Subject: Folding camera drone for next season

We sell hobby electronics under our own label through two retail chains. Both want a foldable camera quadcopter for first-time pilots aged 14 and up, and both reopen the price every autumn. We plan 60,000 a year. The aircraft with its battery, without handset or packaging, should leave the factory at no more than US$34, with room to come down in later years.

It must weigh less than 250 g ready to fly, so that our buyers stay in the lightest legal class. Folded, with its propellers on, it has to drop into a carton tray of 180 x 170 x 85 mm. Open, with the propellers turning, it should stay within a 380 mm square.

The box will promise 0.26 hours (15.6 minutes) of hover on one charge. The 7.4 V battery must come out by hand and charge from the 5 V micro-USB lead that we already pack. The camera sends 1080p video to a phone and can be set anywhere from level to straight down; setting it before take-off is enough. The aircraft holds its place by GPS and flies home if it loses the handset.

It is flown on dry days between 5 and 35 °C by people who land badly. Any one foot should take 5 N. An opened arm must not start to fold under 2.5 N pushed sideways at its propeller's axis. A blocked propeller must not burn anything out.

Returns cost us more than parts do. Our repair desk wants to change a propeller, or any part of its drive, without opening the body.

Assume an ordinary consumer-goods factory: toolroom and machining, sheet metal, die casting, plastics, painting and printing, electronics assembly and packing, with the usual regional suppliers of motors, batteries, fasteners, springs, rubber, castings and textiles.

The designer's answer:

**What the brief asks of the airframe**

Sizes are in millimetres. I budget 205 g, or 2.0 N, so each rotor carries 0.50 N in hover. Endurance sets the rotors, the carton sets the folding, and the price sets the motors.

**1. Large, slow rotors for the hover time**

Each rotor sweeps 148. At 0.50 N the ideal hover power is 0.50^1.5 / √(2 × 1.2 × 0.0172) = 1.7 W. Rotors of half that diameter would double it. With the same losses the aircraft would then draw nearly 50 W, and even the battery's full 8.9 Wh would last less than 0.2 h.

The shafts stand 193 apart at the front, 189 at the rear and 162 from front to rear. Front and rear discs clear by 14 in plan, and the turning propellers span 341 x 310.

**2. Small brushed motors with one gear stage**

A rotor needs an estimated 7.1 mN m at 4,800 rpm. An 8.5 x 20 coreless motor gives 1.2 mN m per ampere. Driving directly, it would need 5.9 A, almost its stall current of 7.4 / 1.2 = 6.2 A. Brushless motors could drive directly, but they need four three-phase controllers. The price rules them out.

A 9-tooth pinion and a 60-tooth wheel of module 0.3 give 6.67:1. At 90% efficiency the motor supplies 7.1 / (6.67 × 0.9) = 1.2 mN m, at about 1.1 A and 5.3 V. The drive can sustain 8 mN m at the rotor. Its 11.8 mN m peak puts 11.8 / 9 = 1.3 N on the teeth, which acetal on brass carries easily.

**3. Arms that fold on two levels**

Fixed arms lose at once: the front shafts alone stand wider apart than the tray. Arms folded downward also lose, because 84 of arm plus 11 of pod exceeds its 85 height.

All four arms therefore turn about upright hinges. The front pair swings 122° backward and the rear pair 116° forward. A folded front rotor ends only 8 from the rear hinge in plan, so one level cannot hold both. The front arms' undersides stand at 27 and the rear arms' at 15.5. The front arms pass over the rear lobes, whose tops are at 26.5, and the rear arms lie outside them. The body narrows to 47 to make room.

**4. Hinges that stay open in flight**

Each arm turns on a hollow 5.8 axle with 0.14 of play. Over the front bush's 11.9 length, that allows about 1 of movement either way at the rotor. A folded front pod has only 27 - 26.5 = 0.5 below it, so it can rub on the rear lobe: a closer bush or a lower lobe must cure that before release. A screw through the axle ties together the shells above and below, so the axle is held at both ends.

A sprung acetal finger rides over a land on the root. At each end it rests on a flank and presses the arm against its stop. The flight flank has a 60° slope, the folded one 40°. With a friction of 0.25 the open arm lets go at an estimated 240 N mm, which is 2.9 N at a front rotor and 3.8 N at a rear one.

**5. A drive pod that opens from below**

One moulded cap seats the motor and both 2 x 5 x 2.5 bearings, so a single tool sets the gears' centre distance. The bearings sit 25.3 apart. The wheel presses onto a 2 mm stainless shaft, down to a collar that carries the lift.

The pod floor unscrews separately from the arm cover. With the propeller's cross screw out, wheel and shaft drop out downward. The motor sheds about 1.7 W and may run an estimated 60 K above the air, or 95 °C on a hot day. That is too close to ABS's softening point, so the cap is PC-ABS, with flues beside the can.

**6. Blades that give way**

Polypropylene blades swing between a nylon hub and its clamp. They fold for the carton, yield in a strike, and come off with two screws. Raised pips mark the hand: one for clockwise, two for anticlockwise.

**7. A body built round the battery bay**

Two 1.2 Ah cells in series hold 8.9 Wh. They lie flat in a pack that slides out at the tail. A thumb tongue latches it, and its own board protects, balances and charges the cells by micro-USB.

The lower shell is the frame: its deck roofs the bay and carries the main board. The belly cover closes the bay and carries the rear hinges. The rear feet stand under its lobes, round the hinge screws. Under the pods, 62.5 from the hinge, a sideways push of 240 / 62.5 = 3.8 N on a foot would fold its arm. The upper shell closes the electronics.

**8. A hand-set camera and a quiet place for GPS**

A motorised mount would spend money on a movement that the brief does not require. The lens carrier turns on 3 mm trunnions, and two O-rings squeezed from 1.0 to 0.8 hold its setting. Stops limit it to level and straight down.

The GPS patch faces up under the nose roof. An aluminium spreader below it cools the video module and screens the receiver. The metallic paint uses mica flake, which lets radio through.

**9. Wiring and blocked rotors**

Two motor wires and two lamp wires run inside each arm, pass round the bush, and keep a slack loop in the body for folding. They end in one plug on the main board. Unbroken motor leads would tie a motor's repair to that board. Each is therefore soldered to its wire under a shrink sleeve above the pod floor, and keeps about 14 of slack there. Each motor has a MOSFET and a shunt. The processor limits it to 2 A, and stops all four if one stays at that limit for 0.3 s on the ground.

**Making, at 60,000 a year**

- Shells, chin, lens carrier, legs, arms, covers, floors and battery case: injection-moulded ABS, mostly 1.0 to 1.3 thick, drafted and open toward the core. The shells, belly cover and chin are painted.
- Shared tools: one cap, one window and one detent serve all four arms. Covers and floors are symmetrical, so each serves left and right.
- Wheels and detents: moulded acetal. Hubs and clamps: PA6. Blades: PP. Pod caps: PC-ABS, with a slide for each side window. Windows, tail lens and button: polycarbonate.
- Pinions: turned and hobbed brass. Shafts: headed, knurled, drilled and ground.
- Spreader: stamped and anodised. Barometer foam: die-cut. Main and lamp boards: FR4, etched and populated.
- Bought: motors, bearings, cells, protection board, camera, video and GPS modules, antennas, connectors, LEDs, switch, O-rings, shrink sleeves and screws.

**Assembly**

1. Press pinions onto motors, bearings and motors into caps, and wheels onto shafts.
2. Fit window, lamp board and cap to each arm. Solder the motor's leads to the arm's wires, sleeve the joints and tuck them in. Insert the shaft from below, then screw on cover and floor.
3. Press the front detents into the lower shell. Fit the chin with its camera, then the legs.
4. Press the rear detents into the belly cover, set the rear arms on its axles, and screw it on.
5. Add video module, antennas, nose lamps, spreader and front arms, then the main board with its button and the battery plug. Connect the leads.
6. Fit tail lens, foam and GPS module in the upper shell, plug in the module's lead, then close the shell with screws from below.
7. Fit the propellers. Put board and cells in the battery case, weld its lid on, and slide it in.

**Check against the brief**

- Mass under 250 g: met on the 205 g budget, and still met at the estimated 221 g that the pieces add up to. To be weighed.
- Hover for 0.26 h: met on estimate. Motors take 4 × 1.1 × 5.3 = 23 W and electronics 2 W. I allow 28 W for a heavier build, which uses 7.3 of 8.9 Wh.
- Open, 380 square: met, 341 x 310.
- Folded, 180 x 170 x 85: met, about 162 x 149 x 73 with blades laid in.
- 2.5 N before an open arm starts to fold: missed. With 14° of friction on the 60° flank, a front arm leaves its stop at about 6 × tan 74° × 6.9 / 84 = 1.7 N. It springs back until it lets go at an estimated 2.9 N, or 2.1 N if friction is only 0.15. A steel spring behind the finger must press it inward with 15 N instead of 6, since acetal alone would slacken under that load; this gives 15 × tan 68.5° × 6.9 / 84 = 3.1 N even at that low friction. The spring's room beside the front antennas, wear of the land and the greater force to fold an arm have to be tested.
- 5 N on any foot: met on estimate. An upward push runs straight into the shells. A sideways one puts 5 × 24 = 120 N mm on a front leg, which pulls its screw with 120 / 3.1 = 39 N; the thread in ABS holds an estimated 200 N. A rear foot bears 5 × 11 = 55 N mm at its root, about 2 MPa, and no push on it can fold an arm. The rear feet stand only 84 apart and the front ones 48, so tipping on a rough landing has to be tested.
- Camera from level to straight down: met, 0 to 90°.
- 1080p video, GPS hold, flying home and blocked-rotor cut-off: hardware provided; to be tested with firmware.
- Battery removable by hand, 7.4 V, micro-USB: met. An estimated 10 N on the latch pad frees it, 2 × 3.7 = 7.4 V, and its own port takes the 5 V lead.
- 5 to 35 °C: not shown. At 221 g the motors' heat grows by up to (221 / 205)² = 1.16, which puts them near 35 + 70 = 105 °C. The PC-ABS grade must be chosen for that and tested at the motor seats, and the cells' capacity measured at 5 °C.
- Repair without opening the body: met for propellers, wheel and shaft; to be tested for the motor, pinion and bearings, which are press fits. With the pod floor off, 18 of straight run and 14 of slack let a motor lead's joint hang √(16² - 9²) = 13 below its level, or about 10 below the arm, where the repair desk can remake it. A trial must show that the slack stays clear of the pinion.
- US$34, with room to come down: not costed. Brushed motors, hand tilt and shared mouldings serve it, but a priced parts list with labour must show both before tooling.

Other weak spots: any blade fits any hub, so only the pips prevent a wrong build; posts and eyes must be made to differ between the two hands, and each finished propeller matched to the pips on its arm. The pods are unsealed, so gear wear in sand needs a trial. Landings will scuff the paint on the rear feet. Full-throttle lift falls from an estimated 1.65 times the weight at 7.4 V to 1.45 times at 6.8 V. At 221 g that is about 1.5 and 1.3 times, and control in wind has to be flown at that weight.

The model that follows doesn't yet have the detents' steel springs, nor the cure for the rubbing front pods. Both hold up its release, the springs because the brief asks for the grip that they give.

design.py (build123d, millimetres) builds the pieces and their assembly, and ends with product, the parts list, where each made piece names the folder of its shop programs. Its other words: bodies: what moves as one, the first standing still; joins: how the copies of a body hold; joints: a tree, each at 0 in the pose drawn; after: joints that move first; holds_by: the pair that keeps a setting, or hand, or load; stops: copies that meet at the end of a range; couples: gears, screws, belts and cables; cables: drawn only; order: each copy with the way it comes from, and how far; show: about six seconds of the product at work; comes_out: pulls right out; bends: pressed aside as the other moves; limbs: a latch, tab or flap that bends as part of its piece; yearly: how many are made in a year; spec: the ratings, loads, sizes and flows of such a product; drives: what moves each axis; balances: it walks, flies, swims or balances. Part 1 of 3:

FILE: design.py
"""Folding GPS camera quadcopter with geared brushed motors. The nose points to -y; the aircraft's own left is +x."""

import math
from functools import cache
from typing import NamedTuple

from build123d import *


# ---------------------------------------------------------------- body
WALL = 1.2
THIN = 1.1  # arms, pods and inner walls
DRAFT = math.tan(math.radians(0.7))
PIN_DRAFT = math.tan(math.radians(0.55))
SKIN_DRAFT = math.tan(math.radians(2))
SEAM = 31.7  # upper shell on lower shell
SPLIT = 23.8  # lower shell on belly cover
BELLY, LOBE_BASE = 9, 11.2  # undersides of the hull and of its lobes
SEAM_BREAK = 0.2  # the chamfer that marks a seam
LEDGE_TOP = 26.5
FRAME_WALL = 1.3  # nose floor, deck and their ribs
FLOOR = SPLIT + FRAME_WALL
DECK = SEAM - FRAME_WALL  # roof of the battery bay
BULKHEAD_Y = -15

# Half outlines, nose to tail: x, y, corner radius
LAMP_FACET = (20.3, -59.3), (35.6, -47.5)
WAIST, TAIL_CORNER, TAIL = (23.7, -9), (19.7, 63.5), (0, 67, 70)
PLAN = [(0, -64.9, 62), (*LAMP_FACET[0], 4), (*LAMP_FACET[1], 2.5), (33.7, -17.5, 3), (*WAIST, 1), (*TAIL_CORNER, 5), TAIL]
TUNNEL = [(24, BULKHEAD_Y, 1.5), (*TAIL_CORNER, 5), TAIL]
LEDGE = [(27.8, -13, 1.5), (22.6, 52.5, 2), (18, 55, 1.5)]
BELLY_RIM = [(21, -20.5, 4), (27.5, -11, 4), (22.6, 52, 3), (19.8, 57.5, 1)]
BELLY_BASE = [(15.7, -17, 3), (18.5, -13.3, 3), (19.2, 52, 3), (18.9, 56.6, 1)]
NOSE_RAKE = (-47, SPLIT), (-66, 27.2)  # y, z of the nose's underside
TAIL_CHAMFER = 39.5, 47  # height at the rear wall, slope from upright in degrees

# Roof: y, crown height, ridge x, ridge height, height of the panel's edge, of the ridge's foot, and of the shoulder at ROOF_REACH
ROOF_REACH = 40
ROOF = [
    (-67, 41.3, 19.8, 41.3, 40.7, 39.9, 35.3),
    (-44.5, 44.6, 19.7, 44.5, 43.6, 43.2, 37.3),
    (-22, 46.4, 19.5, 47.1, 45.9, 45.8, 37.3),
    (0.5, 47.5, 19.1, 47.6, 46.7, 46.1, 36.5),
    (23, 47.1, 18.4, 46.6, 46.1, 44.5, 34.0),
    (45.5, 45.4, 17.7, 44.4, 44.4, 42.0, 31.0),
    (68, 41.9, 17.0, 41.2, 41.2, 38.2, 27.0),
]
ROOF_EDGE_R = 0.8
GROOVE_W, GROOVE_DEPTH = 0.5, 0.3
NOSE_PANEL, NOSE_RIM = [(0, -62, 55), (16.8, -57.6, 3), (16.8, -40, 0)], [(19.3, 40.8, 0), (19.3, 42.5, 0), (0, 43.5, 300)]
SUNK = 0.2  # of the tops of pod and step, within their rims
VENT_W, VENT_PITCH, VENT_COUNT, VENT_Y = 1.4, 2.8, 5, (-32.5, -26.5)  # in the chin's back and the floor above it
BUTTON_Y, BUTTON_R, BUTTON_TOP, BUTTON_TRAVEL = 7.5, 4.5, 47.1, 0.25
BUTTON_SEAT, BUTTON_FLANGE_R, BUTTON_PLAY, BUTTON_GRIP, PLUNGER_D = 44.2, 5.4, 0.5, 1.8, 3.5
BACK_PANEL = (0, BUTTON_Y), 9.4, (0, 42.3), 4.9
TAIL_LENS = [(7, 53.7, 0.8), (8.8, 69, 0.8)]
TAIL_LENS_SEAT = 38.5
SCOOP_W, SCOOP_H, SCOOP_R, SCOOP_DEPTH = 14.6, 9.6, 3.6, 2.2
LED_R, LED_FLANGE_R, LED_FLANGE, LED_LENGTH = 2.4, 2.85, 1, 4.6
LAMP_WALL = SCOOP_DEPTH + WALL

# Screws: diameter, length
SHELL_SCREW, SMALL_SCREW, CROSS_SCREW = (1.7, 6), (1.4, 4), (1.2, 6)
SHELL_PILOT, SMALL_PILOT, CROSS_PILOT = 1.35, 1.1, 0.95
SHELL_CLEAR, SMALL_CLEAR, CROSS_CLEAR = 2.0, 1.7, 1.25
BOSS_R, SMALL_BOSS_R, WELL_R, SMALL_WELL_R = 1.8, 1.55, 1.8, 1.5
# Screw wells: x, y, height of the head's seat
TOP_SCREWS = [(18, -54, 29.3), (13, 59, 32.2)]
BELLY_SCREWS = [(20.8, -6, 18.3), (27.5, 44, 18.3)]
CHIN_SCREW = 12.5, -38

LEG_AT, LEG_TOP, LEG_FOOT = (23.8, -42), (7.8, 9), (4.9, 5.4)
LEG_GROOVE = 2.0
LEG_SCREW_Y, LEG_PEG_Y, LEG_RIBS, LEG_BOSS = -1.4, 2.4, (-4.5, 4.7), 6.4
CHIN_AT, CHIN_R = (0, -41.5, 25.4), 19.7
CHIN_SLOT, CHEEK_X = 6.3, 6.6
TILT_AT, TILT_RANGE = (0, -46, 17.8), 90
DRUM_R, DRUM_HALF, SNOUT_R, SNOUT_L, TRUNNION_R = 9.8, 5.8, 5.6, 12.3, 1.5
LEVEL_STOP = 10.4  # from the tilt axis to the rib that stops the snout
LENS_R, LENS_FRONT, SENSOR_W, SENSOR_BACK = 4, 10.8, 8.5, 2.2

# ---------------------------------------------------------------- arms


class Arm(NamedTuple):
    pivot: tuple  # of the left arm
    heading: float  # open, from +x
    swing: float  # to folded
    length: float  # pivot to rotor
    base: float  # underside above the floor
    root: float  # height of the flat root
    ridge: float
    gable_from: float  # where the ridge begins, from the pivot
    gable_skew: float
    detent: float  # where the detent bears, from +x
    bush: tuple  # ends of the hinge's bush, from the underside
    cover_screws: tuple  # from the rotor


FRONT = Arm((29.3, -30.5), -37, 122, 84, 27, 8.6, 11.7, 19, 1, 189, (-1.5, 10.4), (-35, -70))
REAR = Arm((42, 47), 33, -116, 62.5, 15.5, 8, 11.1, 12.2, 0.3, 172, (-2.8, 8.5), (-35, -50))
ROOT_R, BEAM_R, EAVES = 6.5, 5.7, 9
AXLE_R, AXLE_PLAY, AXLE_ENTRY, AXLE_BOSS_R, AXLE_CAP_PLAY, BUSH_R, END_PLAY = 2.9, 0.07, 0.9, 1.65, 0.1, 3.9, 0.1
FRONT_HINGE_SCREW, REAR_HINGE_SCREW = ((*arm.pivot, arm.base + arm.bush[1] - 5.2) for arm in (FRONT, REAR))
LOBE_R, LOBE_ANGLE, LOBE_NECK, LOBE_LEAN = 10.5, 29, 18, 0.7
LUG_X, LUG_HALF, LUG_H, LUG_PLAY, LUG_RIB = (5, 8.2), 1.2, 1.4, 0.02, 1.5  # on a rear arm's root; it meets a rib under the lobe when the arm is open
COVER, COVER_PLAY, COVER_SEAT, COVER_BOSS, COVER_GAP = 1.2, 0.1, 1.3, 2.3, 0.5
FLOOR_SCREWS, FLOOR_END = (-21, -28), -31.3  # of the pod's floor, from the rotor
WIRE_D, WIRE_LEVEL, WIRE_GAP, BRACE_PITCH = 0.8, 2.3, 0.65, 10
OUTLET_W, WEB_Z = 5, 4  # the wires pass under the bush's webs, round it, and out over the cam
PIP_R, PIP_H, PIP_PITCH, PIP_X = 1, 0.25, 2.5, -38
FOOT_R = 3.4, 3.2  # of a rear foot at its root and its sole; it stands under the lobe, round the hinge's screw
# The detent's finger gives 15 N a mm. It presses an open arm on its stop, and with a friction of 0.25 lets go at 240 N mm (3 N at a front pod); a folded arm at 150.
CAM_R, CAM_TOP, CAM_FLANKS, CAM_LAND, NOSE_R, NOSE_AT = 7.3, 5.1, (60, 40), 11, 0.5, 7.15  # flanks: open, folded; the land begins so many degrees on
DETENT_X, DETENT_T, DETENT_H, DETENT_Z, DETENT_PRELOAD = 7.7, (2.2, 1.1), 6.5, 1.65, 0.4  # thick at root and tip
DETENT_PINS, DETENT_PIN_R, DETENT_FOOT_R = ((10.3, 14.3), (16.4, 14.3)), 1.5, 2.5

# ---------------------------------------------------------------- pods; heights from the pod's underside
POD_R, LOBE_POD_R, STEP_R, STEP_X = 11.4, 7.1, 6.2, -20.3
POD_SEAM, CAP_TOP, PLATEAU_TOP, TUBE_TOP = 16.3, 28.4, 30.5, 33.8
PLATEAU_R, NECK_R, TUBE_R, POD_EDGE_R = 6.1, 4, 3.5, 0.5
CAP_SCREW_Y, CAP_SPIGOT = 7.7, 0.9
CAP_ROOF = CAP_TOP - SUNK - THIN
GUARD_Z, GUARD_T, GUARD_EDGE = 4.8, 1, -7.5  # the deck that keeps the wires off the gear
WINDOW_HALF, WINDOW_H = 57, 5.4
LAMP_BOARD_X, LAMP_BOARD, LAMP_WIRE_X = 5.6, (12, 4.2, 0.8), 4.3
MODULE, PINION_TEETH, GEAR_TEETH, SHIFT = 0.3, 9, 60, 0.3
MOTOR_X = -(MODULE * (PINION_TEETH + GEAR_TEETH) / 2 + 0.05)
SEAT_SPRING = 0.05  # the motor's slit seat is moulded this much nearer the rotor; the can springs it out to its place
FLOOR_VENTS = -16.5, MOTOR_X, MOTOR_X + 2.6  # in the pod's floor; the motor's shaft ends over the middle one
MOTOR_D, MOTOR_L, MOTOR_SHAFT_D, MOTOR_SHAFT_L, MOTOR_Z = 8.5, 20, 1, 5, 6.4
PINION_MOUTH = 1.3
SLEEVE_R, SLEEVE_Z, LEAD_ANGLE, LEAD_R = 5.3, 9, 48, 4.9
FLUE_R, FLUE_ANGLE, FLUE_HALF = 5.6, 102, 40  # air and leads pass down both sides of the can
MOTOR_WINDOW, MOTOR_WINDOW_AT = (5.6, 4), (MOTOR_X - 2, 25.1)
GEAR_Z, GEAR_FACE, PINION_Z, PINION_FACE = 2.3, 2, 1.8, 3.2
BEARING_D, BEARING_W, BEARING_Z = 5, 2.5, 6
SHAFT_D, SHAFT_FIT, SHAFT_L, SHAFT_CHAMFER, SHAFT_PLAY = 2, -0.01, 43, 0.3, 0.3  # it slides through its bearings; gear and hub set its end play
GEAR_SEAT, GEAR_SEAT_L, GEAR_BORE, COLLAR_D, COLLAR_H = 2.05, 3, 2.02, 3, 0.6
PRESS, CRUSH, PINION_PRESS = 0.04, 0.1, 0.015  # on the diameter: plastics, their crush ribs, brass

# ---------------------------------------------------------------- propellers
HUB_Z, EYE_Z, CLAMP_Z, HUB_TOP = 37.8, 41.4, 43.3, 45.6
HUB_R, STEM_R, BLADE_PIVOT, POST_R, EYE_R, EYE_H = 3.8, 2.5, 7.1, 1.8, 3.5, 3.5
HUB_PLATE, CROSS_SEAT = 2 * EYE_Z - CLAMP_Z, 2.6
BLADE_FOLD = {1: (-98, 112), -1: (-112, 98)}  # by the rotor's spin: where a blade meets the hub
# Blade: distance from the pivot, leading edge y, trailing edge y, their heights, camber, thickness
BLADE_NECK = [(1.5, 2.9, -2.9, 0.3, -0.2, 0.1, 2.0), (5.7, 3.8, -6.4, 1.3, -1.5, 0.4, 1.8), (9.8, 4.2, -10.5, 1.8, -3.2, 0.7, 1.6), (14, 4.4, -14.6, 1.9, -4.7, 0.9, 1.5)]
BLADE_SPAN = [BLADE_NECK[-1], (31.7, 4.9, -11.2, 1.6, -4.0, 0.7, 1.3), (49.3, 5.4, -7.7, 1.1, -3.1, 0.5, 1.1), (67, 5.8, -4.2, 0.6, -2.1, 0.3, 0.9)]
BLADE_LAND = 0.6

PACK_HALF, PACK_FRONT, PACK_REAR, PACK_Z, PACK_TOP, PACK_WALL = 16.8, -13.6, 64.5, 10.3, DECK - 0.3, 1.0
CELL, CELL_Y = (30, 55, 8), 20.5  # 1.8 stays free above the two: 0.3 for their tape, and 1.5 to swell
CHARGER, CHARGER_Y, USB_PORT, CHARGE_LAMP_X = (30.4, 1, 17.4), -9.6, (7.5, 2.5, 5.6), 7  # the port is a micro-USB receptacle
LATCH_ROOT, LATCH_TIP, LATCH_HALF, BARB_Y, BARB_H, LATCH_SWING = 63.2, 50.5, 9.5, 52.9, 1, 6  # 10 N on the pad frees it
PAD_HALF, PAD_RIBS, PAD_PROUD = 6, (51.6, 53.8, 56), 1.5
SILL_PAD, SILL_PROUD = (PAD_HALF, 17.8, 45, 56.4), 0.7  # it doubles the belly on both sides of the latch
GRIP_RIBS, GRIP_H, RAIL_X, GUIDE_Y = (58.2, 60.1, 62), 0.5, 12.5, -5.5
BLADE_PLUG, BLADE_SOCKET = (10, 4.6, 4), (10, 4.8, 3.6)  # wide, deep, high
PLUG_Y, SOCKET_Z, SOCKET_NECK = CHARGER_Y - BLADE_SOCKET[1], PACK_TOP - PACK_WALL - BLADE_SOCKET[2], 8.4
BLADE_PLUG_EAR, CONTACT_X = (7, PLUG_Y - BLADE_PLUG[1] + 1.7), 2.5
BOARD_HALF, BOARD_FRONT, BOARD_REAR, BOARD_R, BOARD_Z, BOARD_T = 15.5, -11, 53, 2, 34, 1.0
BOARD_TOP = BOARD_Z + BOARD_T
TAB_HALF, TAB_END, TAIL_LAMP_Y = 8, 59.5, 57  # the tab carries the tail lamp under its lens
BOARD_PLAN = [(BOARD_HALF, BOARD_FRONT, BOARD_R), (BOARD_HALF, BOARD_REAR, BOARD_R), (TAB_HALF, BOARD_REAR, 1), (TAB_HALF, TAB_END, BOARD_R)]
BOARD_SCREWS = (12.7, -8.2), (12.7, 50.2)
BATTERY_PAD_Y, AERIAL_AT = -8, (6, 50.4)
BAROMETER_AT, FOAM_W, FOAM_H, FOAM_R, FOAM_SQUEEZE = (-6.8, 44.5), 7, 6, 1, 0.3
# The arms' sockets are Pico-EZmate, plugged from above, with the wires lying outward
ARM_SOCKETS, ARM_PITCH, ARM_SOCKET = ((12.6, -2.3), (12.6, 34.5)), 1.2, (6.6, 4.5, 1.55)
# PicoBlade sockets: x, y, direction of the row
LAMP_SOCKET, GPS_SOCKET, VIDEO_SOCKET = (12.9, 4.2, 90), (12.9, 12, 90), (-12.9, 12, 90)
PITCH, SOCKET_W, SOCKET_H, PLUG_TOP = 1.25, 3.2, 4.2, 5.6
SWITCH_H = 7
GPS_AT, GPS_SCREW_X = (0, -42, 36.5), 11.7
VIDEO_AT, VIDEO, VIDEO_CHIPS, VIDEO_SCREW, ANTENNA_X = (0, -39, 27.2), (24, 26, 0.8), 1.6, (9.8, -33), 17.5
SPREADER, SPREADER_Y, SPREADER_R, SPREADER_HOLE = (28, 32, 0.5), -42, 3, 4
WIRE_HOLE, WIRE_HOLE_SIZE = (18.3, 34.5), (3.2, 7.4)  # the rear arm's plug passes through


class Rotor(NamedTuple):
    name: str
    arm: Arm
    side: int
    spin: int  # 1: anticlockwise from above
    hub: float  # as it stands, from +x
    blades: tuple  # how far each blade is swung


ROTORS = [
    Rotor("front left", FRONT, 1, -1, 237, (-16, -13)),
    Rotor("front right", FRONT, -1, 1, 139, (-8, -13)),
    Rotor("rear left", REAR, 1, 1, 133, (2, 0)),
    Rotor("rear right", REAR, -1, -1, 27, (6, 24)),
]


# ================================================================ drafted shapes
def both(half):
    """A whole outline from its left half."""
    return [*half, *[(-x, y, r) for x, y, r in reversed(half) if x]]


def pair(x, *rest):
    return [(x, *rest), (-x, *rest)]


def mirrored(shape):
    return [shape, shape.mirror(Plane.YZ)]


def polar(radius, angle, about=(0, 0)):
    return about[0] + radius * math.cos(math.radians(angle)), about[1] + radius * math.sin(math.radians(angle))


def oblong(x0, x1, y0, y1, r=0):
    return [(x0, y0, r), (x1, y0, r), (x1, y1, r), (x0, y1, r)]


def capsule(a, ra, b, rb):
    """The outline round two circles."""
    heading = math.degrees(math.atan2(b[1] - a[1], b[0] - a[0]))
    flank = math.degrees(math.acos((ra - rb) / math.dist(a, b)))
    near, far = rb / math.cos(math.radians(flank / 2)), ra / math.sin(math.radians(flank / 2))
    return [(*polar(near, heading + s * flank / 2, b), rb) for s in (-1, 1)] + [(*polar(far, heading + s * (90 + flank / 2), a), ra) for s in (1, -1)]


def outline_edges(corners, inset):
    """The lines and arcs round corners (x, y, radius), moved inward by inset."""
    if sum(a[0] * b[1] - b[0] * a[1] for a, b in zip(corners, corners[1:] + corners[:1])) < 0:
        corners = corners[::-1]
    bends = []
    for k, (x, y, r) in enumerate(corners):
        here = Vector(x, y)
        come = (here - Vector(corners[k - 1][:2])).normalized()
        go = (Vector(corners[(k + 1) % len(corners)][:2]) - here).normalized()
        turn = math.atan2(come.cross(go).Z, come.dot(go))
        inward, way = Vector(-come.Y, come.X), math.copysign(1, turn)
        tip = here + (inward - come * math.tan(turn / 2)) * inset
        r = r and max(r - way * inset, 0.15)
        start, end = tip - come * r * abs(math.tan(turn / 2)), tip + go * r * abs(math.tan(turn / 2))
        centre = start + inward * way * r
        bends.append((start, centre + (tip - centre).normalized() * r if r else None, end))
    edges = []
    for (start, middle, end), following in zip(bends, bends[1:] + bends[:1]):
        if middle is not None:
            edges.append(Edge.make_three_point_arc(start, middle, end))
        if (following[0] - end).length > 1e-5:
            edges.append(Edge.make_line(end, following[0]))
    return edges


def outline(corners, inset=0.0):
    return Wire(outline_edges(corners, inset))


def slab(corners, *levels):
    """An outline drawn through levels (height, inset), with flat and conical sides."""
    rings = [[Pos(0, 0, z) * edge for edge in outline_edges(corners, inset)] for z, inset in levels]
    faces = [Face(Wire(rings[0])), Face(Wire(rings[-1]))]
    for low, high in zip(rings, rings[1:]):
        for a, b in zip(low, high):
            flat = a.geom_type == GeomType.LINE
            faces.append(Face(Wire.make_polygon([a @ 0, a @ 1, b @ 1, b @ 0])) if flat else Shell.make_loft([Wire([a]), Wire([b])], ruled=True).face())
    return Solid(Shell(faces))


def rib(corners, tip, root, draft=DRAFT):
    """An outline that is true at height tip and grows by the draft toward height root."""
    return slab(corners, (tip, 0), (root, -abs(root - tip) * draft))


def turned(x, y, *profile):
    """An upright round body through (radius, height) points."""
    rim = [(0, 0, profile[0][1]), *[(r, 0, z) for r, z in profile], (0, 0, profile[-1][1])]
    return Pos(x, y) * Solid.revolve(Face(Wire.make_polygon(rim)), 360, Axis.Z)


def peg(x, y, r, tip, root, draft=DRAFT):
    """A round post of radius r at height tip that grows by the draft toward height root."""
    return turned(x, y, (r, tip), (r + abs(root - tip) * draft, root))


def pilot(x, y, d, mouth, end):
    """A cored hole with a lead-in at its mouth; a deep one tapers beyond a short land."""
    way, land = math.copysign(1, end - mouth), 2.6
    rest = abs(end - mouth) - land
    taper = [(d / 2, mouth + way * land), (d / 2 - rest * PIN_DRAFT, end)] if rest > 3 else [(d / 2, end)]
    return turned(x, y, (d / 2 + 0.25, mouth), (d / 2, mouth + way * 0.3), *taper)


def across(corners, half):
    """A side outline (y, z, radius) drawn out to both sides along x."""
    return Plane.YZ.location * slab(corners, (-half, 0), (half, 0))


def well(x, y, seat, mouth):
    """The room of a shell screw that is driven from below: head, shank, and the socket of the boss that it draws down."""
    socket, top = seat + WALL, seat + 2 * WALL
    return turned(x, y, (WELL_R + (seat - mouth) * DRAFT, mouth), (WELL_R, seat), (SHELL_CLEAR / 2, seat), (SHELL_CLEAR / 2, socket),
                  (BOSS_R + 0.1, socket), (BOSS_R + 0.12, top - 0.3), (BOSS_R + 0.35, top), (BOSS_R + 0.35, top + 0.01))


def well_post(x, y, seat, root):
    return peg(x, y, WELL_R + THIN, seat + 2 * WALL, root)


def hanging_boss(x, y, seat, root, depth):
    """The boss that stands in a well's socket."""
    return peg(x, y, BOSS_R, seat + WALL, root) - pilot(x, y, SHELL_PILOT, seat + WALL, seat + WALL + depth)


# ================================================================ places
def pivot_place(arm, angle=0):
    """The left arm's hinge at its underside, x along the given direction."""
    return Pos(*arm.pivot, arm.base) * Rot(0, 0, angle)


def sided(side, angle):
    return angle if side > 0 else 180 - angle


def pod_place(rotor):
    """On the rotor's axis at the pod's underside, x outward along the arm."""
    x, y = polar(rotor.arm.length, rotor.arm.heading, rotor.arm.pivot)
    return Pos(rotor.side * x, y, rotor.arm.base) * Rot(0, 0, sided(rotor.side, rotor.arm.heading))


def hub_place(rotor):
    return Pos(pod_place(rotor).position) * Rot(0, 0, rotor.hub)


def blade_place(rotor, k):
    return hub_place(rotor) * Rot(0, 0, 180 * k) * Pos(BLADE_PIVOT, 0, EYE_Z) * Rot(0, 0, rotor.blades[k])


def detent_place(arm, side=1):
    """The finger reaches away from the middle of the body; one detent serves all four hinges by being turned over."""
    over = side * arm.swing > 0
    return Pos(side * arm.pivot[0], arm.pivot[1], arm.base + DETENT_Z) * Rot(0, 0, sided(side, arm.detent)) * Rot(180 * over, 0, 0)


def lamp_place(side=1):
    """The middle of the nose's corner facet on the seam, y into the body."""
    (x0, y0), (x1, y1) = LAMP_FACET
    return Pos(side * (x0 + x1) / 2, (y0 + y1) / 2, SEAM) * Rot(0, 0, side * math.degrees(math.atan2(y1 - y0, x1 - x0)))


def outlet_angle(arm):
    """Where the wires leave the left arm's root, from the arm's own direction: midway along the cam."""
    return arm.detent - arm.heading - arm.swing / 2


def socket_place(x, y, angle):
    return Pos(x, y, BOARD_TOP) * Rot(0, 0, angle)


# ================================================================ body shells
def roof_section(row, drop):
    y, crown, x, ridge, edge, foot, shoulder = row
    x -= 0.6 * drop
    tip, foot, ridge, edge, crown = (Vector(u, y, z - drop) for u, z in ((ROOF_REACH, shoulder), (x + 1.8, foot), (x, ridge), (x - 3.5, edge), (0, 2 * crown - edge)))
    mix = lambda a, b, share: a + (b - a) * share
    flip = lambda p: Vector(-p.X, p.Y, p.Z)
    base, panel = Vector(ROOF_REACH, y, BELLY), mix(edge, crown, 0.08)
    runs = [(base, tip), (tip, mix(foot, tip, 0.04)), (mix(foot, tip, 0.04), foot, mix(foot, ridge, 0.45)),
            (mix(foot, ridge, 0.45), ridge, mix(ridge, edge, 0.4)), (mix(ridge, edge, 0.4), edge, panel)]
    runs += [(panel, crown, flip(panel)), *[[flip(p) for p in reversed(run)] for run in reversed(runs)], (flip(base), base)]
    return Wire([Edge.make_bezier(*run) if len(run) > 2 else Edge.make_line(*run) for run in runs])


@cache
def roof(drop=0.0):
    """All that lies under the roof, lowered by drop."""
    return Solid.make_loft([roof_section(row, drop) for row in ROOF])


def walls(half, z0, z1, inset=0.0):
    """The body's sides, which lean in by the draft from the outline at the seam."""
    return slab(both(half), *[(z, inset + (z - SEAM) * SKIN_DRAFT) for z in (z0, z1)])


def tail_cone(inset=0.0):
    z, slope = TAIL_CHAMFER
    at = lambda height: (TAIL[2] - 1.4 * inset - (height - z) * math.tan(math.radians(slope)), height)
    return Pos(0, TAIL[1] - TAIL[2] - 1.1) * Rot(0, 0, -90) * turned(0, 0, at(SPLIT), at(50))


@cache
def upper_skin():
    with BuildPart() as skin:
        add(walls(PLAN, SEAM, 52))
        add(roof(), mode=Mode.INTERSECT)
        sides = skin.faces().filter_by(lambda f: abs(f.normal_at().Z) < 0.1)
        eaves = [e for e in sides.edges() if e.bounding_box().min.Z > SEAM + 1]
        fillet(eaves, ROOF_EDGE_R)
        add(tail_cone(), mode=Mode.INTERSECT)
    return skin.part


@cache
def upper_room(inset=WALL):
    return walls(PLAN, SEAM - 3, 52, inset) & roof(1.05 * inset) & tail_cone(inset)


def lamp_seat(z):
    """The thickened wall round a nose lamp and the rib behind its flange, from the seam to height z."""
    back = LAMP_WALL + LED_FLANGE + 0.15
    return [lamp_place() * rib(shape, 0, z - SEAM) for shape in (oblong(-8.6, 8.6, -1, LAMP_WALL - 0.1, 0.5), oblong(-3.4, 3.4, back + 0.1, back + 1.4, 0.3))]


def lamp_scoop():
    with BuildPart() as scoop:
        with BuildSketch(Plane.XZ.offset(0.6)):
            RectangleRounded(SCOOP_W + 0.8, SCOOP_H + 0.6, SCOOP_R + 0.3)
        with BuildSketch(Plane.XZ.offset(-0.6 * SCOOP_DEPTH)):
            RectangleRounded(SCOOP_W - 4, SCOOP_H - 1.8, SCOOP_R - 0.4)
        with BuildSketch(Plane.XZ.offset(-SCOOP_DEPTH)):
            RectangleRounded(2 * LED_R + 1.6, 2 * LED_R + 1, LED_R + 0.3)
        loft()
        bore = [(LED_R + 0.1, 1), (LED_R + 0.1, LAMP_WALL), (LED_FLANGE_R + 0.15, LAMP_WALL), (LED_FLANGE_R + 0.15, LAMP_WALL + LED_FLANGE + 0.1), (1.9, LAMP_WALL + LED_FLANGE + 0.1), (1.9, 7)]
        add(Rot(-90, 0, 0) * turned(0, 0, *bore))
    return lamp_place() * scoop.part


def front_slot():
    """The part of the front arm's room that lies in the upper shell."""
    return swing_room(FRONT, FRONT.base + EAVES + 0.3, SEAM - 1)


def rear_slot():
    return swing_room(REAR, REAR.base - 0.3, SPLIT + 1)


def swing_room(arm, near, far):
    """What the left arm's root sweeps, from height near (where it meets its stops) to height far. The two flanks are the stops."""
    way, reach = math.copysign(1, arm.swing), 23
    taper = math.degrees(math.asin((ROOT_R - BEAM_R) / (arm.length + STEP_X)))
    first, last = arm.heading + way * taper, arm.heading + arm.swing - way * taper
    middle, r = (first + last) / 2, ROOT_R + 0.02 - max(near - arm.base, 0) * DRAFT
    corners = [(*polar(reach, first, polar(r, first - way * 90, arm.pivot)), 0), (*polar(2 * reach, middle, arm.pivot), 0),
               (*polar(reach, last, polar(r, last + way * 90, arm.pivot)), 0), (*polar(-r / math.sin(math.radians(abs(last - first) / 2)), middle, arm.pivot), r)]
    return rib(corners, near, far)


def stop_rib(arm, thick, tip, root):
    """It backs the flank that stops the open left arm, and begins where the cam clears it."""
    way = -math.copysign(1, arm.swing)
    return Pos(*arm.pivot) * Rot(0, 0, arm.heading) * rib(oblong(4.8, 16, *sorted((way * (ROOT_R - 0.3), way * (ROOT_R + thick)))), tip, root)


def lug_stop():
    """The rib from the ring to the rim of the left lobe, on which the open rear arm's lug stops."""
    face = LUG_HALF + LUG_PLAY
    return Pos(*REAR.pivot) * Rot(0, 0, REAR.heading) * rib(oblong(AXLE_R, LOBE_R - 0.9, face, face + LUG_RIB), SPLIT, LEDGE_TOP - 0.9) - bush_room(REAR)


def axle_r(arm, z):
    """At height z above the arm's underside; the bush's bore has the same taper."""
    return AXLE_R - (z - arm.bush[0]) * PIN_DRAFT


def axle(arm, root):
    """The hollow post that runs right through the arm, on its thrust shoulder."""
    low, top = arm.bush[0] - END_PLAY, arm.bush[1] + END_PLAY + AXLE_ENTRY
    return pivot_place(arm) * turned(0, 0, (BUSH_R + 0.4, root - arm.base), (BUSH_R + 0.4, low), (axle_r(arm, low), low), (axle_r(arm, top - 0.3), top - 0.3), (axle_r(arm, top) - 0.12, top))


def axle_well(arm, seat, mouth):
    """The room of the hinge's screw, and the socket of the boss that it draws down."""
    socket, top, r = seat + WALL, arm.base + arm.bush[1] + 2, AXLE_BOSS_R + AXLE_CAP_PLAY
    return turned(*arm.pivot, (WELL_R + (seat - mouth) * PIN_DRAFT, mouth), (WELL_R, seat), (SHELL_CLEAR / 2, seat), (SHELL_CLEAR / 2, socket), (r, socket), (r + (top - socket) * PIN_DRAFT, top))


def axle_cap(arm, seat, root, depth):
    """The ring that takes the axle's end and keeps the arm down, and the boss within it."""
    face, r = arm.base + arm.bush[1] + END_PLAY, axle_r(arm, arm.bush[1]) + AXLE_CAP_PLAY
    ring = peg(*arm.pivot, BUSH_R + 0.2, face, root) - turned(*arm.pivot, (r + 0.2, face), (r, face + 0.25), (r - (root - face) * PIN_DRAFT, root))
    return [ring, peg(*arm.pivot, AXLE_BOSS_R, seat + WALL, root, PIN_DRAFT) - pilot(*arm.pivot, SHELL_PILOT, seat + WALL, seat + WALL + depth)]


def bush_room(arm):
    """Where a hinge's bush would graze a wall or a rib of the shells."""
    return pivot_place(arm) * turned(0, 0, (BUSH_R + 0.15, arm.bush[0] - END_PLAY), (BUSH_R + 0.2, arm.root / 2), (BUSH_R + 0.1, arm.bush[1] + END_PLAY))


def detent_pins(arm, root):
    """The two pins that the detent is pressed on, on their pad."""
    pins = [(detent_place(arm) * Pos(x, y)).position for x, y in DETENT_PINS]
    pad, r = pins[0].Z - DETENT_H / 2, DETENT_PIN_R
    return [rib(capsule((pins[0].X, pins[0].Y), r + 0.7, (pins[1].X, pins[1].Y), r + 0.7), pad, root),
            *[turned(p.X, p.Y, (r, pad - 0.1), (r, pad + 2.8), (r - 0.03, pad + DETENT_H - 0.8), (r - 0.3, pad + DETENT_H - 0.3)) for p in pins]]


def nose_rim():
    """The arched rim round the front of the nose's panel, which runs out into the ridges."""
    low, top = NOSE_RIM[0][1], NOSE_RIM[-1][1]
    with BuildPart() as rim:
        add(slab(both(PLAN), (low, 0.6), (top - 1.3, 0.7), (top, 1.7)))
        add(Plane.XZ.location * slab(both(NOSE_RIM), (50, 0), (70, 0)), mode=Mode.INTERSECT)
        add(slab(both(NOSE_PANEL), (low - 0.1, 2.2), (top, -0.5)), mode=Mode.SUBTRACT)
    return rim.part


def panel_seams():
    with BuildSketch() as seams:
        with BuildLine():
            FilletPolyline((0, -18), (15, -18), (19.5, -16.3), (22.9, -17), (24.6, -7), radius=1.5)  # nose panel to back
            FilletPolyline((0, -13), (9, -13), (11, -18), radius=2)  # thumb tab
            FilletPolyline((6.6, 54.5), (10, 48.5), (23, 46.5), radius=5)  # tail corner
        trace(line_width=GROOVE_W)
        mirror(about=Plane.YZ)
        add(Face(outline(capsule(*BACK_PANEL)), [outline(capsule(*BACK_PANEL), GROOVE_W)]))
    with BuildPart() as cutter:
        extrude(Pos(0, 0, SEAM) * seams.sketch, amount=20, dir=(0, 0, 1))
        add(roof(GROOVE_DEPTH), mode=Mode.SUBTRACT)
    return cutter.part


@cache
def make_upper_shell():
    top = 50
    with BuildPart() as room:
        add(upper_room())
        for feature in (*lamp_seat(top), stop_rib(FRONT, 1.4, SEAM, top)):
            add(mirrored(feature), mode=Mode.SUBTRACT)
        add(peg(0, BUTTON_Y, BUTTON_R + 1.8, BUTTON_SEAT + BUTTON_PLAY, top), mode=Mode.SUBTRACT)  # button guide
        foam_top, reach = BOARD_TOP - FOAM_SQUEEZE + FOAM_H, FOAM_W / 2 - 0.2
        for angle in (0, 90):  # a cross of ribs carries the barometer's foam
            add(Pos(BAROMETER_AT) * Rot(0, 0, angle) * rib(oblong(-reach, reach, -THIN / 2, THIN / 2), foam_top, top), mode=Mode.SUBTRACT)
        add(slab(both(TAIL_LENS), (TAIL_LENS_SEAT - 1, -1.2), (top, -1.4)), mode=Mode.SUBTRACT)  # ledge under the tail lens
        for x, y in pair(GPS_SCREW_X, GPS_AT[1]):
            add(peg(x, y, SMALL_BOSS_R, GPS_AT[2] + 1, top) - pilot(x, y, SMALL_PILOT, GPS_AT[2] + 1, GPS_AT[2] + 6.7), mode=Mode.SUBTRACT)
    with BuildPart() as shell:
        add([upper_skin(), nose_rim()])
        add(room.part, mode=Mode.SUBTRACT)
        for (x, y, seat), depth in zip(TOP_SCREWS, (10, 7.5)):
            add(mirrored(hanging_boss(x, y, seat, top, depth) & roof(WALL / 2)))
        add(mirrored(lamp_scoop()), mode=Mode.SUBTRACT)
        add([*mirrored(front_slot()), *mirrored(bush_room(FRONT))], mode=Mode.SUBTRACT)
        for feature in axle_cap(FRONT, FRONT_HINGE_SCREW[2], top, 6.6):
            add(mirrored(feature & roof(WALL / 2)))
        guide, r = BUTTON_SEAT + BUTTON_PLAY, BUTTON_R + 0.25
        add(turned(0, BUTTON_Y, (r + 0.4, guide - 0.1), (r, guide + 0.4), (r, BUTTON_TOP - 0.4), (r + 2, BUTTON_TOP + 0.7)), mode=Mode.SUBTRACT)
        add(rib(both(TAIL_LENS), TAIL_LENS_SEAT, top), mode=Mode.SUBTRACT)
        add(rib(oblong(-5.9, 5.9, 54.8, 63.5, 1), TAIL_LENS_SEAT - 2, TAIL_LENS_SEAT + 1), mode=Mode.SUBTRACT)  # light way
        add(panel_seams(), mode=Mode.SUBTRACT)
    return shell.part


def make_tail_lens():
    with BuildPart() as lens:
        add(slab(both(TAIL_LENS), (TAIL_LENS_SEAT, 0.05), (50, 0.2)))
        add(upper_skin(), mode=Mode.INTERSECT)
        add(slab(both(TAIL_LENS), (TAIL_LENS_SEAT - 1, WALL), (50, WALL + 0.2)) & upper_room(), mode=Mode.SUBTRACT)
    return lens.part


def make_button():
    plunger, roof_z = BOARD_TOP + SWITCH_H, BUTTON_TOP - 1.6
    grip, mouth = (PLUNGER_D - PRESS) / 2, plunger - BUTTON_GRIP
    with BuildPart() as button:
        with BuildSketch(Plane.XZ):
            Polygon((0, roof_z), (BUTTON_R - 1.2, roof_z), (BUTTON_R - 1.05, mouth), (BUTTON_R - 0.05, mouth), (BUTTON_R, BUTTON_SEAT - 1.1),
                    (BUTTON_FLANGE_R, BUTTON_SEAT - 1.1), (BUTTON_FLANGE_R, BUTTON_SEAT), (BUTTON_R, BUTTON_SEAT), (BUTTON_R - 0.05, BUTTON_TOP - 0.3),
                    (BUTTON_R - 1, BUTTON_TOP - 0.3), (BUTTON_R - 1.3, BUTTON_TOP), (0, BUTTON_TOP), align=None)
        revolve(axis=Axis.Z)
        for angle in (0, 90):  # a cross of ribs grips the switch's plunger
            add(Rot(0, 0, angle) * rib(oblong(0.8 - BUTTON_R, BUTTON_R - 0.8, -0.5, 0.5), mouth, roof_z + 0.3))
        add(turned(0, 0, (grip + 0.3, mouth), (grip, mouth + 0.4), (grip, plunger)), mode=Mode.SUBTRACT)
    return button.part


def lobe():
    return capsule(polar(-LOBE_NECK - 6, LOBE_ANGLE, REAR.pivot), LOBE_R, REAR.pivot, LOBE_R)


def under_nose(lift=0.0):
    """All that lies below the lower shell's underside, raised by lift."""
    (y0, z0), (y1, z1) = NOSE_RAKE
    return across([(y1 - 14, 0, 0), (90, 0, 0), (90, z0 + lift, 0), (y0, z0 + lift, 0), (y1, z1 + lift, 0), (y1 - 14, z1 + lift, 0)], 80)


@cache
def bay_room():
    """The hollow under the deck, the ledges and the lobes."""
    with BuildPart() as room:
        add(walls(TUNNEL, SPLIT - 1, DECK, WALL))
        add(slab(both(LEDGE), (SPLIT - 1, THIN), (LEDGE_TOP - FRAME_WALL, THIN + 0.5)))
        add(mirrored(slab(lobe(), (SPLIT - 1, THIN), (SPLIT + 0.8, THIN + 0.1), (LEDGE_TOP - FRAME_WALL, THIN + 1.1))))
    return room.part


def bay_mouth():
    half = PACK_HALF + GRIP_H + 0.3
    return slab(oblong(-half, half, 56, 72), (SPLIT - 1, -0.45), (DECK, 0))


def plug_notch():
    """The battery's plug drops through it on its leads, with the main board."""
    half = BLADE_PLUG[0] / 2 + 0.4
    return rib(oblong(-half, half, BULKHEAD_Y - 1, CHARGER_Y - 0.2), FLOOR, SEAM + 1)


def vents(tip, root):
    """Cooling air for the video module; it leaves by the front arms' slots."""
    return [rib(oblong(x - VENT_W / 2, x + VENT_W / 2, *VENT_Y, 0.5), tip, root) for x in (VENT_PITCH * (k - (VENT_COUNT - 1) / 2) for k in range(VENT_COUNT))]


def ramp(x, y0, y1, base, top):
    """A rib along y that stands from height base to height top, and runs out over its last 3 mm."""
    sunk = base + math.copysign(0.4, base - top)
    return Pos(x + FRAME_WALL / 2, 0) * across([(y0, sunk, 0), (y1 + 3, sunk, 0), (y1 + 3, base, 0), (y1, top, 0), (y0, top, 0)], FRAME_WALL / 2)


def camera_opening():
    return rib(oblong(-DRUM_HALF - 0.2, DRUM_HALF + 0.2, TILT_AT[1] - 9, TILT_AT[1] + 12, 0.5), SPLIT - 1, FLOOR + 3)


@cache
def make_lower_shell():
    with BuildPart() as tray:  # the nose, open at the top
        add(slab(both(PLAN), (FLOOR - 1, WALL + 0.05), (SEAM + 1, WALL - 0.1)))
        add([under_nose(FRAME_WALL), walls(TUNNEL, SPLIT, SEAM + 2, -0.01), slab(oblong(-40, 40, BULKHEAD_Y + 3.5, 70), (SPLIT, 0), (SEAM + 2, 0.2))], mode=Mode.SUBTRACT)
        leg_ribs = [rib(oblong(LEG_AT[0] - 4.2, 40, LEG_AT[1] + y - FRAME_WALL / 2, LEG_AT[1] + y + FRAME_WALL / 2), FRONT.base - 0.4, SPLIT) for y in LEG_RIBS]
        for feature in (*lamp_seat(SPLIT), *leg_ribs, stop_rib(FRONT, 1.4, SEAM, SPLIT)):
            add(mirrored(feature), mode=Mode.SUBTRACT)
    with BuildPart() as shell:
        add(slab(both(PLAN), (SPLIT, (SPLIT - SEAM) * SKIN_DRAFT), (SEAM - SEAM_BREAK, -SEAM_BREAK * SKIN_DRAFT), (SEAM, SEAM_BREAK)))
        add(slab(both(LEDGE), (SPLIT, 0), (LEDGE_TOP - 0.6, 0.1), (LEDGE_TOP, 0.7)))
        add(mirrored(slab(lobe(), (SPLIT, 0), (LEDGE_TOP - 1.2, 0.1), (LEDGE_TOP - 0.55, 0.45), (LEDGE_TOP - 0.35, 0.9))))
        add(mirrored(slab(lobe(), (LEDGE_TOP - 0.45, 1.6), (LEDGE_TOP, 1.9))))  # raised panel
        add([tray.part, bay_room(), bay_mouth()], mode=Mode.SUBTRACT)
        add([*mirrored(swing_room(FRONT, FRONT.base - 0.25, SEAM + 1)), *mirrored(bush_room(FRONT))], mode=Mode.SUBTRACT)
        add(mirrored(lamp_scoop()), mode=Mode.SUBTRACT)
        for (y0, y1) in ((WAIST[1] - 1.5, 30), (39, 52)):  # lips that locate the upper shell, and back its wall where the folded arm stops
            lip = walls(PLAN, SEAM - 0.5, SEAM + 1.2, WALL + 0.1) - slab(both(PLAN), (SEAM - 1, WALL + 1.45), (SEAM + 2, WALL + 1.35))
            add(lip & slab(oblong(-30, 30, y0, y1), (SEAM - 1, 0), (SEAM + 2, 0.1)))
        for x, y, seat in TOP_SCREWS:
            add(mirrored(well_post(x, y, seat, SPLIT + 0.5 if y < BULKHEAD_Y else DECK + 0.5)))
        for (x, y, seat), root, depth in zip(BELLY_SCREWS, (DECK + 0.5, LEDGE_TOP - 0.5), (10, 5.9)):
            add(mirrored(peg(x, y, BOSS_R, seat + WALL, root)))
            add(mirrored(pilot(x, y, SHELL_PILOT, seat + WALL, seat + WALL + depth)), mode=Mode.SUBTRACT)
        for feature in (axle(FRONT, FLOOR - 0.5), *detent_pins(FRONT, FLOOR - 0.5), *axle_cap(REAR, REAR_HINGE_SCREW[2], LEDGE_TOP - 0.5, 5.4), lug_stop()):
            add(mirrored(feature))
        for x, y in BOARD_SCREWS:
            add(mirrored(peg(x, y, SMALL_BOSS_R, BOARD_Z, DECK + 0.5)))
            add(mirrored(pilot(x, y, SMALL_PILOT, BOARD_Z, DECK - 1)), mode=Mode.SUBTRACT)
        add(peg(0, BUTTON_Y, 1.1, BOARD_Z, DECK + 0.5))  # under the switch
        x, y = VIDEO_SCREW
        add(mirrored(rib(oblong(x - FRAME_WALL / 2, x + FRAME_WALL / 2, VIDEO_AT[1] - 11, y), VIDEO_AT[2], FLOOR - 0.5)))  # rails of the video module
        for (x, y), z in ((BLADE_PLUG_EAR, FLOOR + BLADE_PLUG[2] - 1), (VIDEO_SCREW, VIDEO_AT[2])):
            add(mirrored(peg(x, y, SMALL_BOSS_R, z, FLOOR - 0.5)))
            add(mirrored(pilot(x, y, SMALL_PILOT, z, SPLIT - 0.5)), mode=Mode.SUBTRACT)
        add([plug_notch(), *vents(FLOOR + 0.1, SPLIT - 1)], mode=Mode.SUBTRACT)
        add(mirrored(ramp(RAIL_X - 3, PACK_FRONT - 0.5, GUIDE_Y, DECK, PACK_TOP + 0.1)))  # they keep the battery's nose down as it meets its plug
        add([under_nose() & slab(oblong(-40, 40, -70, NOSE_RAKE[0][0]), (SPLIT - 1, 0), (SEAM, 0)), camera_opening()], mode=Mode.SUBTRACT)
        fingers = oblong(CHEEK_X + 0.05, CHEEK_X + 1.55, TILT_AT[1] - TRUNNION_R + 0.15, TILT_AT[1] + TRUNNION_R - 0.15)
        add(mirrored(rib(fingers, TILT_AT[2] + TRUNNION_R + 0.25, FLOOR - 0.5)))  # they keep the camera's trunnions down
        y = TILT_AT[1] - LEVEL_STOP
        add(rib(oblong(-2.5, 2.5, y - WALL / 2, y + WALL / 2), TILT_AT[2] + SNOUT_R - 0.07, FLOOR + 1))  # it stops the snout when the lens looks level
        add(mirrored(axle_well(FRONT, FRONT_HINGE_SCREW[2], SPLIT - 1)), mode=Mode.SUBTRACT)
        for x, y, seat in TOP_SCREWS:
            add(mirrored(well(x, y, seat, SPLIT - 1 if y < BULKHEAD_Y else DECK - 1)), mode=Mode.SUBTRACT)
        for x, y, d in ((*CHIN_SCREW, SHELL_CLEAR), (LEG_AT[0], LEG_AT[1] + LEG_SCREW_Y, SHELL_CLEAR), (LEG_AT[0], LEG_AT[1] + LEG_PEG_Y, 1.6)):
            with Locations(*pair(x, y, FLOOR)):
                Cylinder(d / 2, 2 * WALL + 1, mode=Mode.SUBTRACT)
        (x, y), (wide, long) = WIRE_HOLE, WIRE_HOLE_SIZE
        add(mirrored(rib(oblong(x - wide / 2, x + wide / 2, y - long / 2, y + long / 2, 0.6), SEAM + 0.5, DECK - 0.5)), mode=Mode.SUBTRACT)
    return shell.part


def belly_body(inset=0.0):
    """The belly with the lower halves of the lobes."""
    with BuildPart() as body:
        add(Solid.make_loft([Pos(0, 0, BELLY + inset) * outline(both(BELLY_BASE), 0.6 * inset), Pos(0, 0, SPLIT) * outline(both(BELLY_RIM), 1.1 * inset)], ruled=True))
        add(mirrored(slab(lobe(), (LOBE_BASE + inset, 0.5 * inset + LOBE_LEAN + 0.9), (LOBE_BASE + 1 + 0.6 * inset, inset + LOBE_LEAN), (SPLIT, inset))))
    return body.part


def belly_mouth():
    """With a lead-in at its sides and its sill."""
    half, sill, end = PACK_HALF + 0.15, BELLY + THIN, BELLY_BASE[-1][1]
    sides = rib(both([(half, end - 3, 0), (half, end - 1.2, 0), (half + 0.6, end + 0.6, 0), (half + 0.6, 70, 0)]), BELLY, SPLIT + 1)
    return sides & across([(50, sill, 0), (end - 1.4, sill, 0), (end + 0.1, sill - 0.55, 0), (70, sill - 0.55, 0), (70, SEAM, 0), (50, SEAM, 0)], 2 * half)


def latch_window():
    """The barbs catch on its shoulders; the thumb pad stands out through it and leaves by its open end."""
    wide, slot, shoulder = LATCH_HALF + 0.6, PAD_HALF + 0.4, BARB_Y + 0.2
    return slab(both([(wide, LATCH_TIP - 1, 0.5), (wide, shoulder, 0.3), (slot, shoulder, 0.3), (slot, 70, 0)]), (BELLY - 1, 0), (BELLY + THIN + 0.1, 0))

@cache
def make_belly_cover():
    with BuildPart() as room:
        add(belly_body(THIN))
        for x, y, seat in BELLY_SCREWS:
            add(mirrored(well_post(x, y, seat, BELLY)), mode=Mode.SUBTRACT)
        add(mirrored(stop_rib(REAR, 5, SPLIT, BELLY)), mode=Mode.SUBTRACT)
        # Guides of the battery; the first pair closes to 0.1 a side before the plug's blades reach their socket
        guides = [oblong(PACK_HALF + 0.2, reach, y - FRAME_WALL / 2, y + FRAME_WALL / 2) for y, reach in ((6, 28), (24, 22.5), (50, 22.5))]
        guides.append([(PACK_HALF, GUIDE_Y - 2.5, 0), (PACK_HALF + 3, GUIDE_Y - 2.5, 0), (PACK_HALF + 3, GUIDE_Y + 2, 0), (PACK_HALF + 1.3, GUIDE_Y + 3, 0), (PACK_HALF, GUIDE_Y, 0)])
        for guide in guides:
            add(mirrored(rib(guide, BELLY_SCREWS[0][2] + 2 * WALL, BELLY)), mode=Mode.SUBTRACT)
    with BuildPart() as cover:
        add([belly_body(), *mirrored(slab(oblong(*SILL_PAD, 1), (BELLY - SILL_PROUD, 0.4), (BELLY + 0.2, 0)))])
        add([room.part, belly_mouth(), latch_window()], mode=Mode.SUBTRACT)
        add(mirrored(rear_slot()), mode=Mode.SUBTRACT)
        root, sole = FOOT_R
        foot = turned(*REAR.pivot, (sole - 0.3, 0), (sole, 0.3), (root, LOBE_BASE + 0.5))
        for feature in (foot, axle(REAR, LOBE_BASE + 0.6), *detent_pins(REAR, LOBE_BASE + 0.6), ramp(RAIL_X, PACK_FRONT + 1, LATCH_TIP + 1, BELLY + THIN, PACK_Z)):
            add(mirrored(feature))
        for x, y, seat in BELLY_SCREWS:
            add(mirrored(well(x, y, seat, BELLY - 1)), mode=Mode.SUBTRACT)
        add(mirrored(axle_well(REAR, REAR_HINGE_SCREW[2], -1)), mode=Mode.SUBTRACT)  # right through the foot
    return cover.part


def leg_section(wide, deep):
    """Widest at its middle, where the mould parts."""
    half = wide / 2 - deep / 2 * DRAFT
    return outline(both([(half, -deep / 2, 0.8), (wide / 2, 0, 0), (half, deep / 2, 0.8)]))


def leg_pocket(wall=WALL):
    """The leg is a channel, open behind."""
    (w1, d1), (w0, d0), web = LEG_TOP, LEG_FOOT, 0.8 + wall
    half = lambda z: (w0 + (w1 - w0) * z / SPLIT) / 2 - wall
    low, top, boss = 0.5 + wall, SPLIT - wall, SPLIT - LEG_BOSS + WALL - wall
    front, back = lambda z: web - (d0 + (d1 - d0) * z / SPLIT) / 2, LEG_SCREW_Y + SHELL_PILOT / 2 + wall
    sides = Rot(90, 0, 0) * rib(both([(half(low), low, 0.4), (half(top), top, 0.4)]), d1 / 2, -d1)
    return sides & across([(front(0), 0, 0), (d1, 0, 0), (d1, SPLIT, 0), (back, SPLIT, 0), (back, boss, 0), (front(boss), boss + 0.1, 0)], w1)


def make_leg():
    (_, d1), (_, d0), g = LEG_TOP, LEG_FOOT, LEG_GROOVE / 2
    with BuildPart() as leg:
        add(Solid.make_loft([leg_section(*LEG_FOOT), Pos(0, 0, SPLIT) * leg_section(*LEG_TOP)], ruled=True))
        add(Solid.make_loft([Pos(0, 0, z) * outline(oblong(-half, half, -6, y)) for z, half, y in ((-0.1, g + 0.15, 0.7 - d0 / 2), (SPLIT + 0.1, g - 0.15, 0.9 - d1 / 2))]), mode=Mode.SUBTRACT)  # groove
        Box(2 * g, d1, 1, mode=Mode.SUBTRACT)
        add(leg_pocket(), mode=Mode.SUBTRACT)
        add(turned(0, LEG_PEG_Y, (0.7, SPLIT - 0.5), (0.7, FLOOR - 0.4), (0.5, FLOOR - 0.1)))
        add(pilot(0, LEG_SCREW_Y, SHELL_PILOT, SPLIT, SPLIT - LEG_BOSS + WALL), mode=Mode.SUBTRACT)
    return leg.part


# ================================================================ camera
def bowl(radius):
    return Pos(CHIN_AT) * Rot(0, 0, 90) * Solid.make_sphere(radius)


def lens_slot():
    """Its rear end stops the snout when the lens looks straight down."""
    y, z = TILT_AT[1] + SNOUT_R - 0.05, TILT_AT[2]
    with BuildPart() as slot:
        with BuildSketch(Plane.XZ.offset(-y)):
            with BuildLine():
                Polyline((-CHIN_SLOT, z), (-CHIN_SLOT - z * DRAFT, 0), (CHIN_SLOT + z * DRAFT, 0), (CHIN_SLOT, z))
                ThreePointArc((CHIN_SLOT, z), (0, z + CHIN_SLOT), (-CHIN_SLOT, z))
            make_face()
        extrude(amount=30)
    return slot.part


@cache
def make_chin():
    with BuildPart() as brow:
        with BuildSketch(Plane.XZ.offset(-CHIN_AT[1] + 5)):
            add(Face(outline(both([(0, 30, 0), (19.5, 30, 0), (10.5, 17.5, 1.5), (5, 23, 0)])[1:])))
        extrude(amount=20, dir=(0, -1, 0))
        add(bowl(CHIN_R + 0.5), mode=Mode.INTERSECT)
    y, z = TILT_AT[1:]
    with BuildPart() as room:
        add(bowl(CHIN_R - WALL))
        add(mirrored(rib(oblong(CHEEK_X + 0.05, CHEEK_X + 1.15, y - 5, y + 5), SPLIT - 0.5, 0)), mode=Mode.SUBTRACT)  # cheeks
        add(mirrored(peg(*CHIN_SCREW, BOSS_R, SPLIT + 1, 0)), mode=Mode.SUBTRACT)
    with BuildPart() as chin:
        add([bowl(CHIN_R), brow.part])
        add(under_nose(), mode=Mode.INTERSECT)
        add([room.part, lens_slot(), *vents(SPLIT - 5, 0)], mode=Mode.SUBTRACT)
        add(across(capsule((y, z), TRUNNION_R + 0.1, (y, SEAM), TRUNNION_R + 0.3), CHEEK_X + 2), mode=Mode.SUBTRACT)
        add(mirrored(pilot(*CHIN_SCREW, SHELL_PILOT, SPLIT, SPLIT - 9)), mode=Mode.SUBTRACT)
    return chin.part


def make_lens_carrier():
    """About the tilt axis; the lens looks along -y."""
    top, lying = SNOUT_R + 0.3, Rot(90, 0, 0)
    with BuildPart() as room:
        with Locations(Rot(0, 90, 0)):
            Cylinder(DRUM_R - THIN, 2 * DRUM_HALF)
        add(lying * slab(oblong(-4.5, 4.5, -DRUM_R, top - THIN), (-3, -0.1), (DRUM_R, 0.1)), mode=Mode.INTERSECT)
        add(lying * rib(oblong(-4.5, 4.5, THIN - DRUM_R + 0.05, top - THIN), 0, -3))
    with BuildPart() as carrier:
        with Locations(Rot(0, 90, 0)):
            Cylinder(DRUM_R, 2 * DRUM_HALF)
        add(lying * slab(oblong(-DRUM_HALF, DRUM_HALF, -DRUM_R - 1, top, 0.5), (-2.2, 0.03), (0, 0), (DRUM_R + 1, 0.12)), mode=Mode.INTERSECT)
        add(lying * turned(0, 0, (SNOUT_R, 3), (SNOUT_R - 0.1, SNOUT_L - 0.6), (SNOUT_R - 0.6, SNOUT_L)))
        add(Rot(0, 90, 0) * turned(0, 0, (TRUNNION_R - 0.3, -8.3), (TRUNNION_R, -8), (TRUNNION_R, 8), (TRUNNION_R - 0.3, 8.3)))
        add(room.part, mode=Mode.SUBTRACT)
        add(lying * turned(0, 0, (LENS_R + 0.17, 0), (LENS_R + 0.05, LENS_FRONT), (2.6, LENS_FRONT), (2.8, SNOUT_L - 0.5), (4.1, SNOUT_L - 0.5), (4.3, SNOUT_L + 0.1)), mode=Mode.SUBTRACT)
    return carrier.part


# ================================================================ arms and pods
def leaning(corners, z0, z1, inset):
    return slab(corners, (z0, inset + z0 * DRAFT), (z1, inset + z1 * DRAFT))


def leaning_round(x, r, z0, z1, inset):
    return turned(x, 0, (r - inset - z0 * DRAFT, z0), (r - inset - z1 * DRAFT, z1))


def beam_plan(arm):
    return capsule((-arm.length, 0), ROOT_R, (STEP_X, 0), BEAM_R)


def step_plan():
    return capsule((STEP_X, 0), STEP_R, (MOTOR_X, 0), LOBE_POD_R)


def beam(arm, inset=0.0):
    """The left arm's gabled beam; the gable is cut away over the root, where it passes under the shell."""
    start, skew = inset * 1.5 + arm.gable_from - arm.length, arm.gable_skew * math.copysign(1, arm.swing)
    fall, ridge = (arm.ridge - EAVES) / BEAM_R, arm.ridge - 1.1 * inset
    with BuildPart() as body:
        add(leaning(beam_plan(arm), -inset, arm.ridge + 1, inset))
        add(across([(-8, -2, 0), (8, -2, 0), (8, ridge - 8 * fall, 0), (0, ridge, 1), (-8, ridge - 8 * fall, 0)], 100), mode=Mode.INTERSECT)
        add(rib([(-100, -9, 0), (start - 9 * skew, -9, 0), (start + 9 * skew, 9, 0), (-100, 9, 0)], arm.root - inset, arm.ridge + 2, 0.2), mode=Mode.SUBTRACT)
    return body.part


def arm_room(arm, wall=THIN, top=POD_SEAM + 1):
    """The hollow that cover and floor close. The cup is open at the top; the step beside it is roofed."""
    with BuildPart() as room:
        add([beam(arm, wall), leaning(step_plan(), -wall, POD_SEAM - wall - 0.2, wall), leaning_round(0, POD_R, -wall, top, wall)])
        add(leaning_round(MOTOR_X, LOBE_POD_R, -wall, top, wall + 0.1))
    return room.part


def sector(half, reach=20):
    return [(0, 0, 0), (*polar(reach, -half), 0), (2 * reach, 0, 0), (*polar(reach, half), 0)]


def window_notch():
    return rib(sector(WINDOW_HALF), POD_SEAM - WINDOW_H, POD_SEAM + 1)


def behind_guard():
    """The side of the guard's edge on which the motor hangs; it leans 4 degrees, as the halves of the mould shut on it."""
    return Plane.XZ.location * slab([(-200, -5, 0), (GUARD_EDGE, -5, 0), (GUARD_EDGE, GUARD_Z, 0), (GUARD_EDGE - 1, GUARD_Z + 14, 0), (-200, GUARD_Z + 14, 0)], (-20, 0), (20, 0))


def cup_room(inset=THIN):
    """Above the gear's guard the cup widens upward."""
    r = POD_R - inset - POD_SEAM * DRAFT
    return turned(0, 0, (r - (POD_SEAM - GUARD_Z - GUARD_T) * PIN_DRAFT, GUARD_Z + GUARD_T), (r, POD_SEAM), (r, POD_SEAM + 1))


def wire_outlet(arm):
    return Pos(-arm.length, 0) * Rot(0, 0, outlet_angle(arm)) * rib(oblong(2, CAM_R + 1, -OUTLET_W / 2, OUTLET_W / 2), CAM_TOP, arm.ridge, 0.06)


def cam_plan(arm):
    """A raised land on the root, concentric with the hinge. The detent's nose sits on one flank when the arm is open, on the other when it is folded."""
    ends, way = [], math.copysign(1, arm.swing)
    for turn, side, flank in zip((0, arm.swing), (-way, way), CAM_FLANKS):
        angle, slope, land = arm.detent - arm.heading - turn, math.radians(flank), math.radians(CAM_LAND)
        touch = polar(NOSE_R, angle + 180 - side * flank, polar(NOSE_AT, angle))
        foot = (ROOT_R - 0.5 - NOSE_AT + NOSE_R * math.cos(slope)) / math.sin(slope)
        crest = (CAM_R - NOSE_AT * math.cos(land) + NOSE_R * math.cos(slope + land)) / math.sin(slope + land)
        ends.append([(*polar(reach, angle + side * (90 - flank), touch), corner) for reach, corner in ((foot, 0), (crest, 0.4))])
    crown = polar(CAM_R / math.cos(math.radians(abs(arm.swing) / 2 - CAM_LAND)), outlet_angle(arm))
    return [(0, 0, 0), *ends[0], (*crown, CAM_R), *reversed(ends[1])]


def bush(arm):
    (low, high), roof_z = arm.bush, arm.root - THIN
    return turned(-arm.length, 0, (BUSH_R, low), (BUSH_R + (roof_z - low) * PIN_DRAFT, roof_z), (BUSH_R - 0.05, high))


def pips(spin, places):
    """The hand's mark, on a face whose top lies at these places."""
    return [Pos(place) * Pos(0, 0, PIP_H - PIP_R) * Rot(0, 0, 90) * Solid.make_sphere(PIP_R, angle1=25) for place in places[:2 if spin > 0 else 1]]
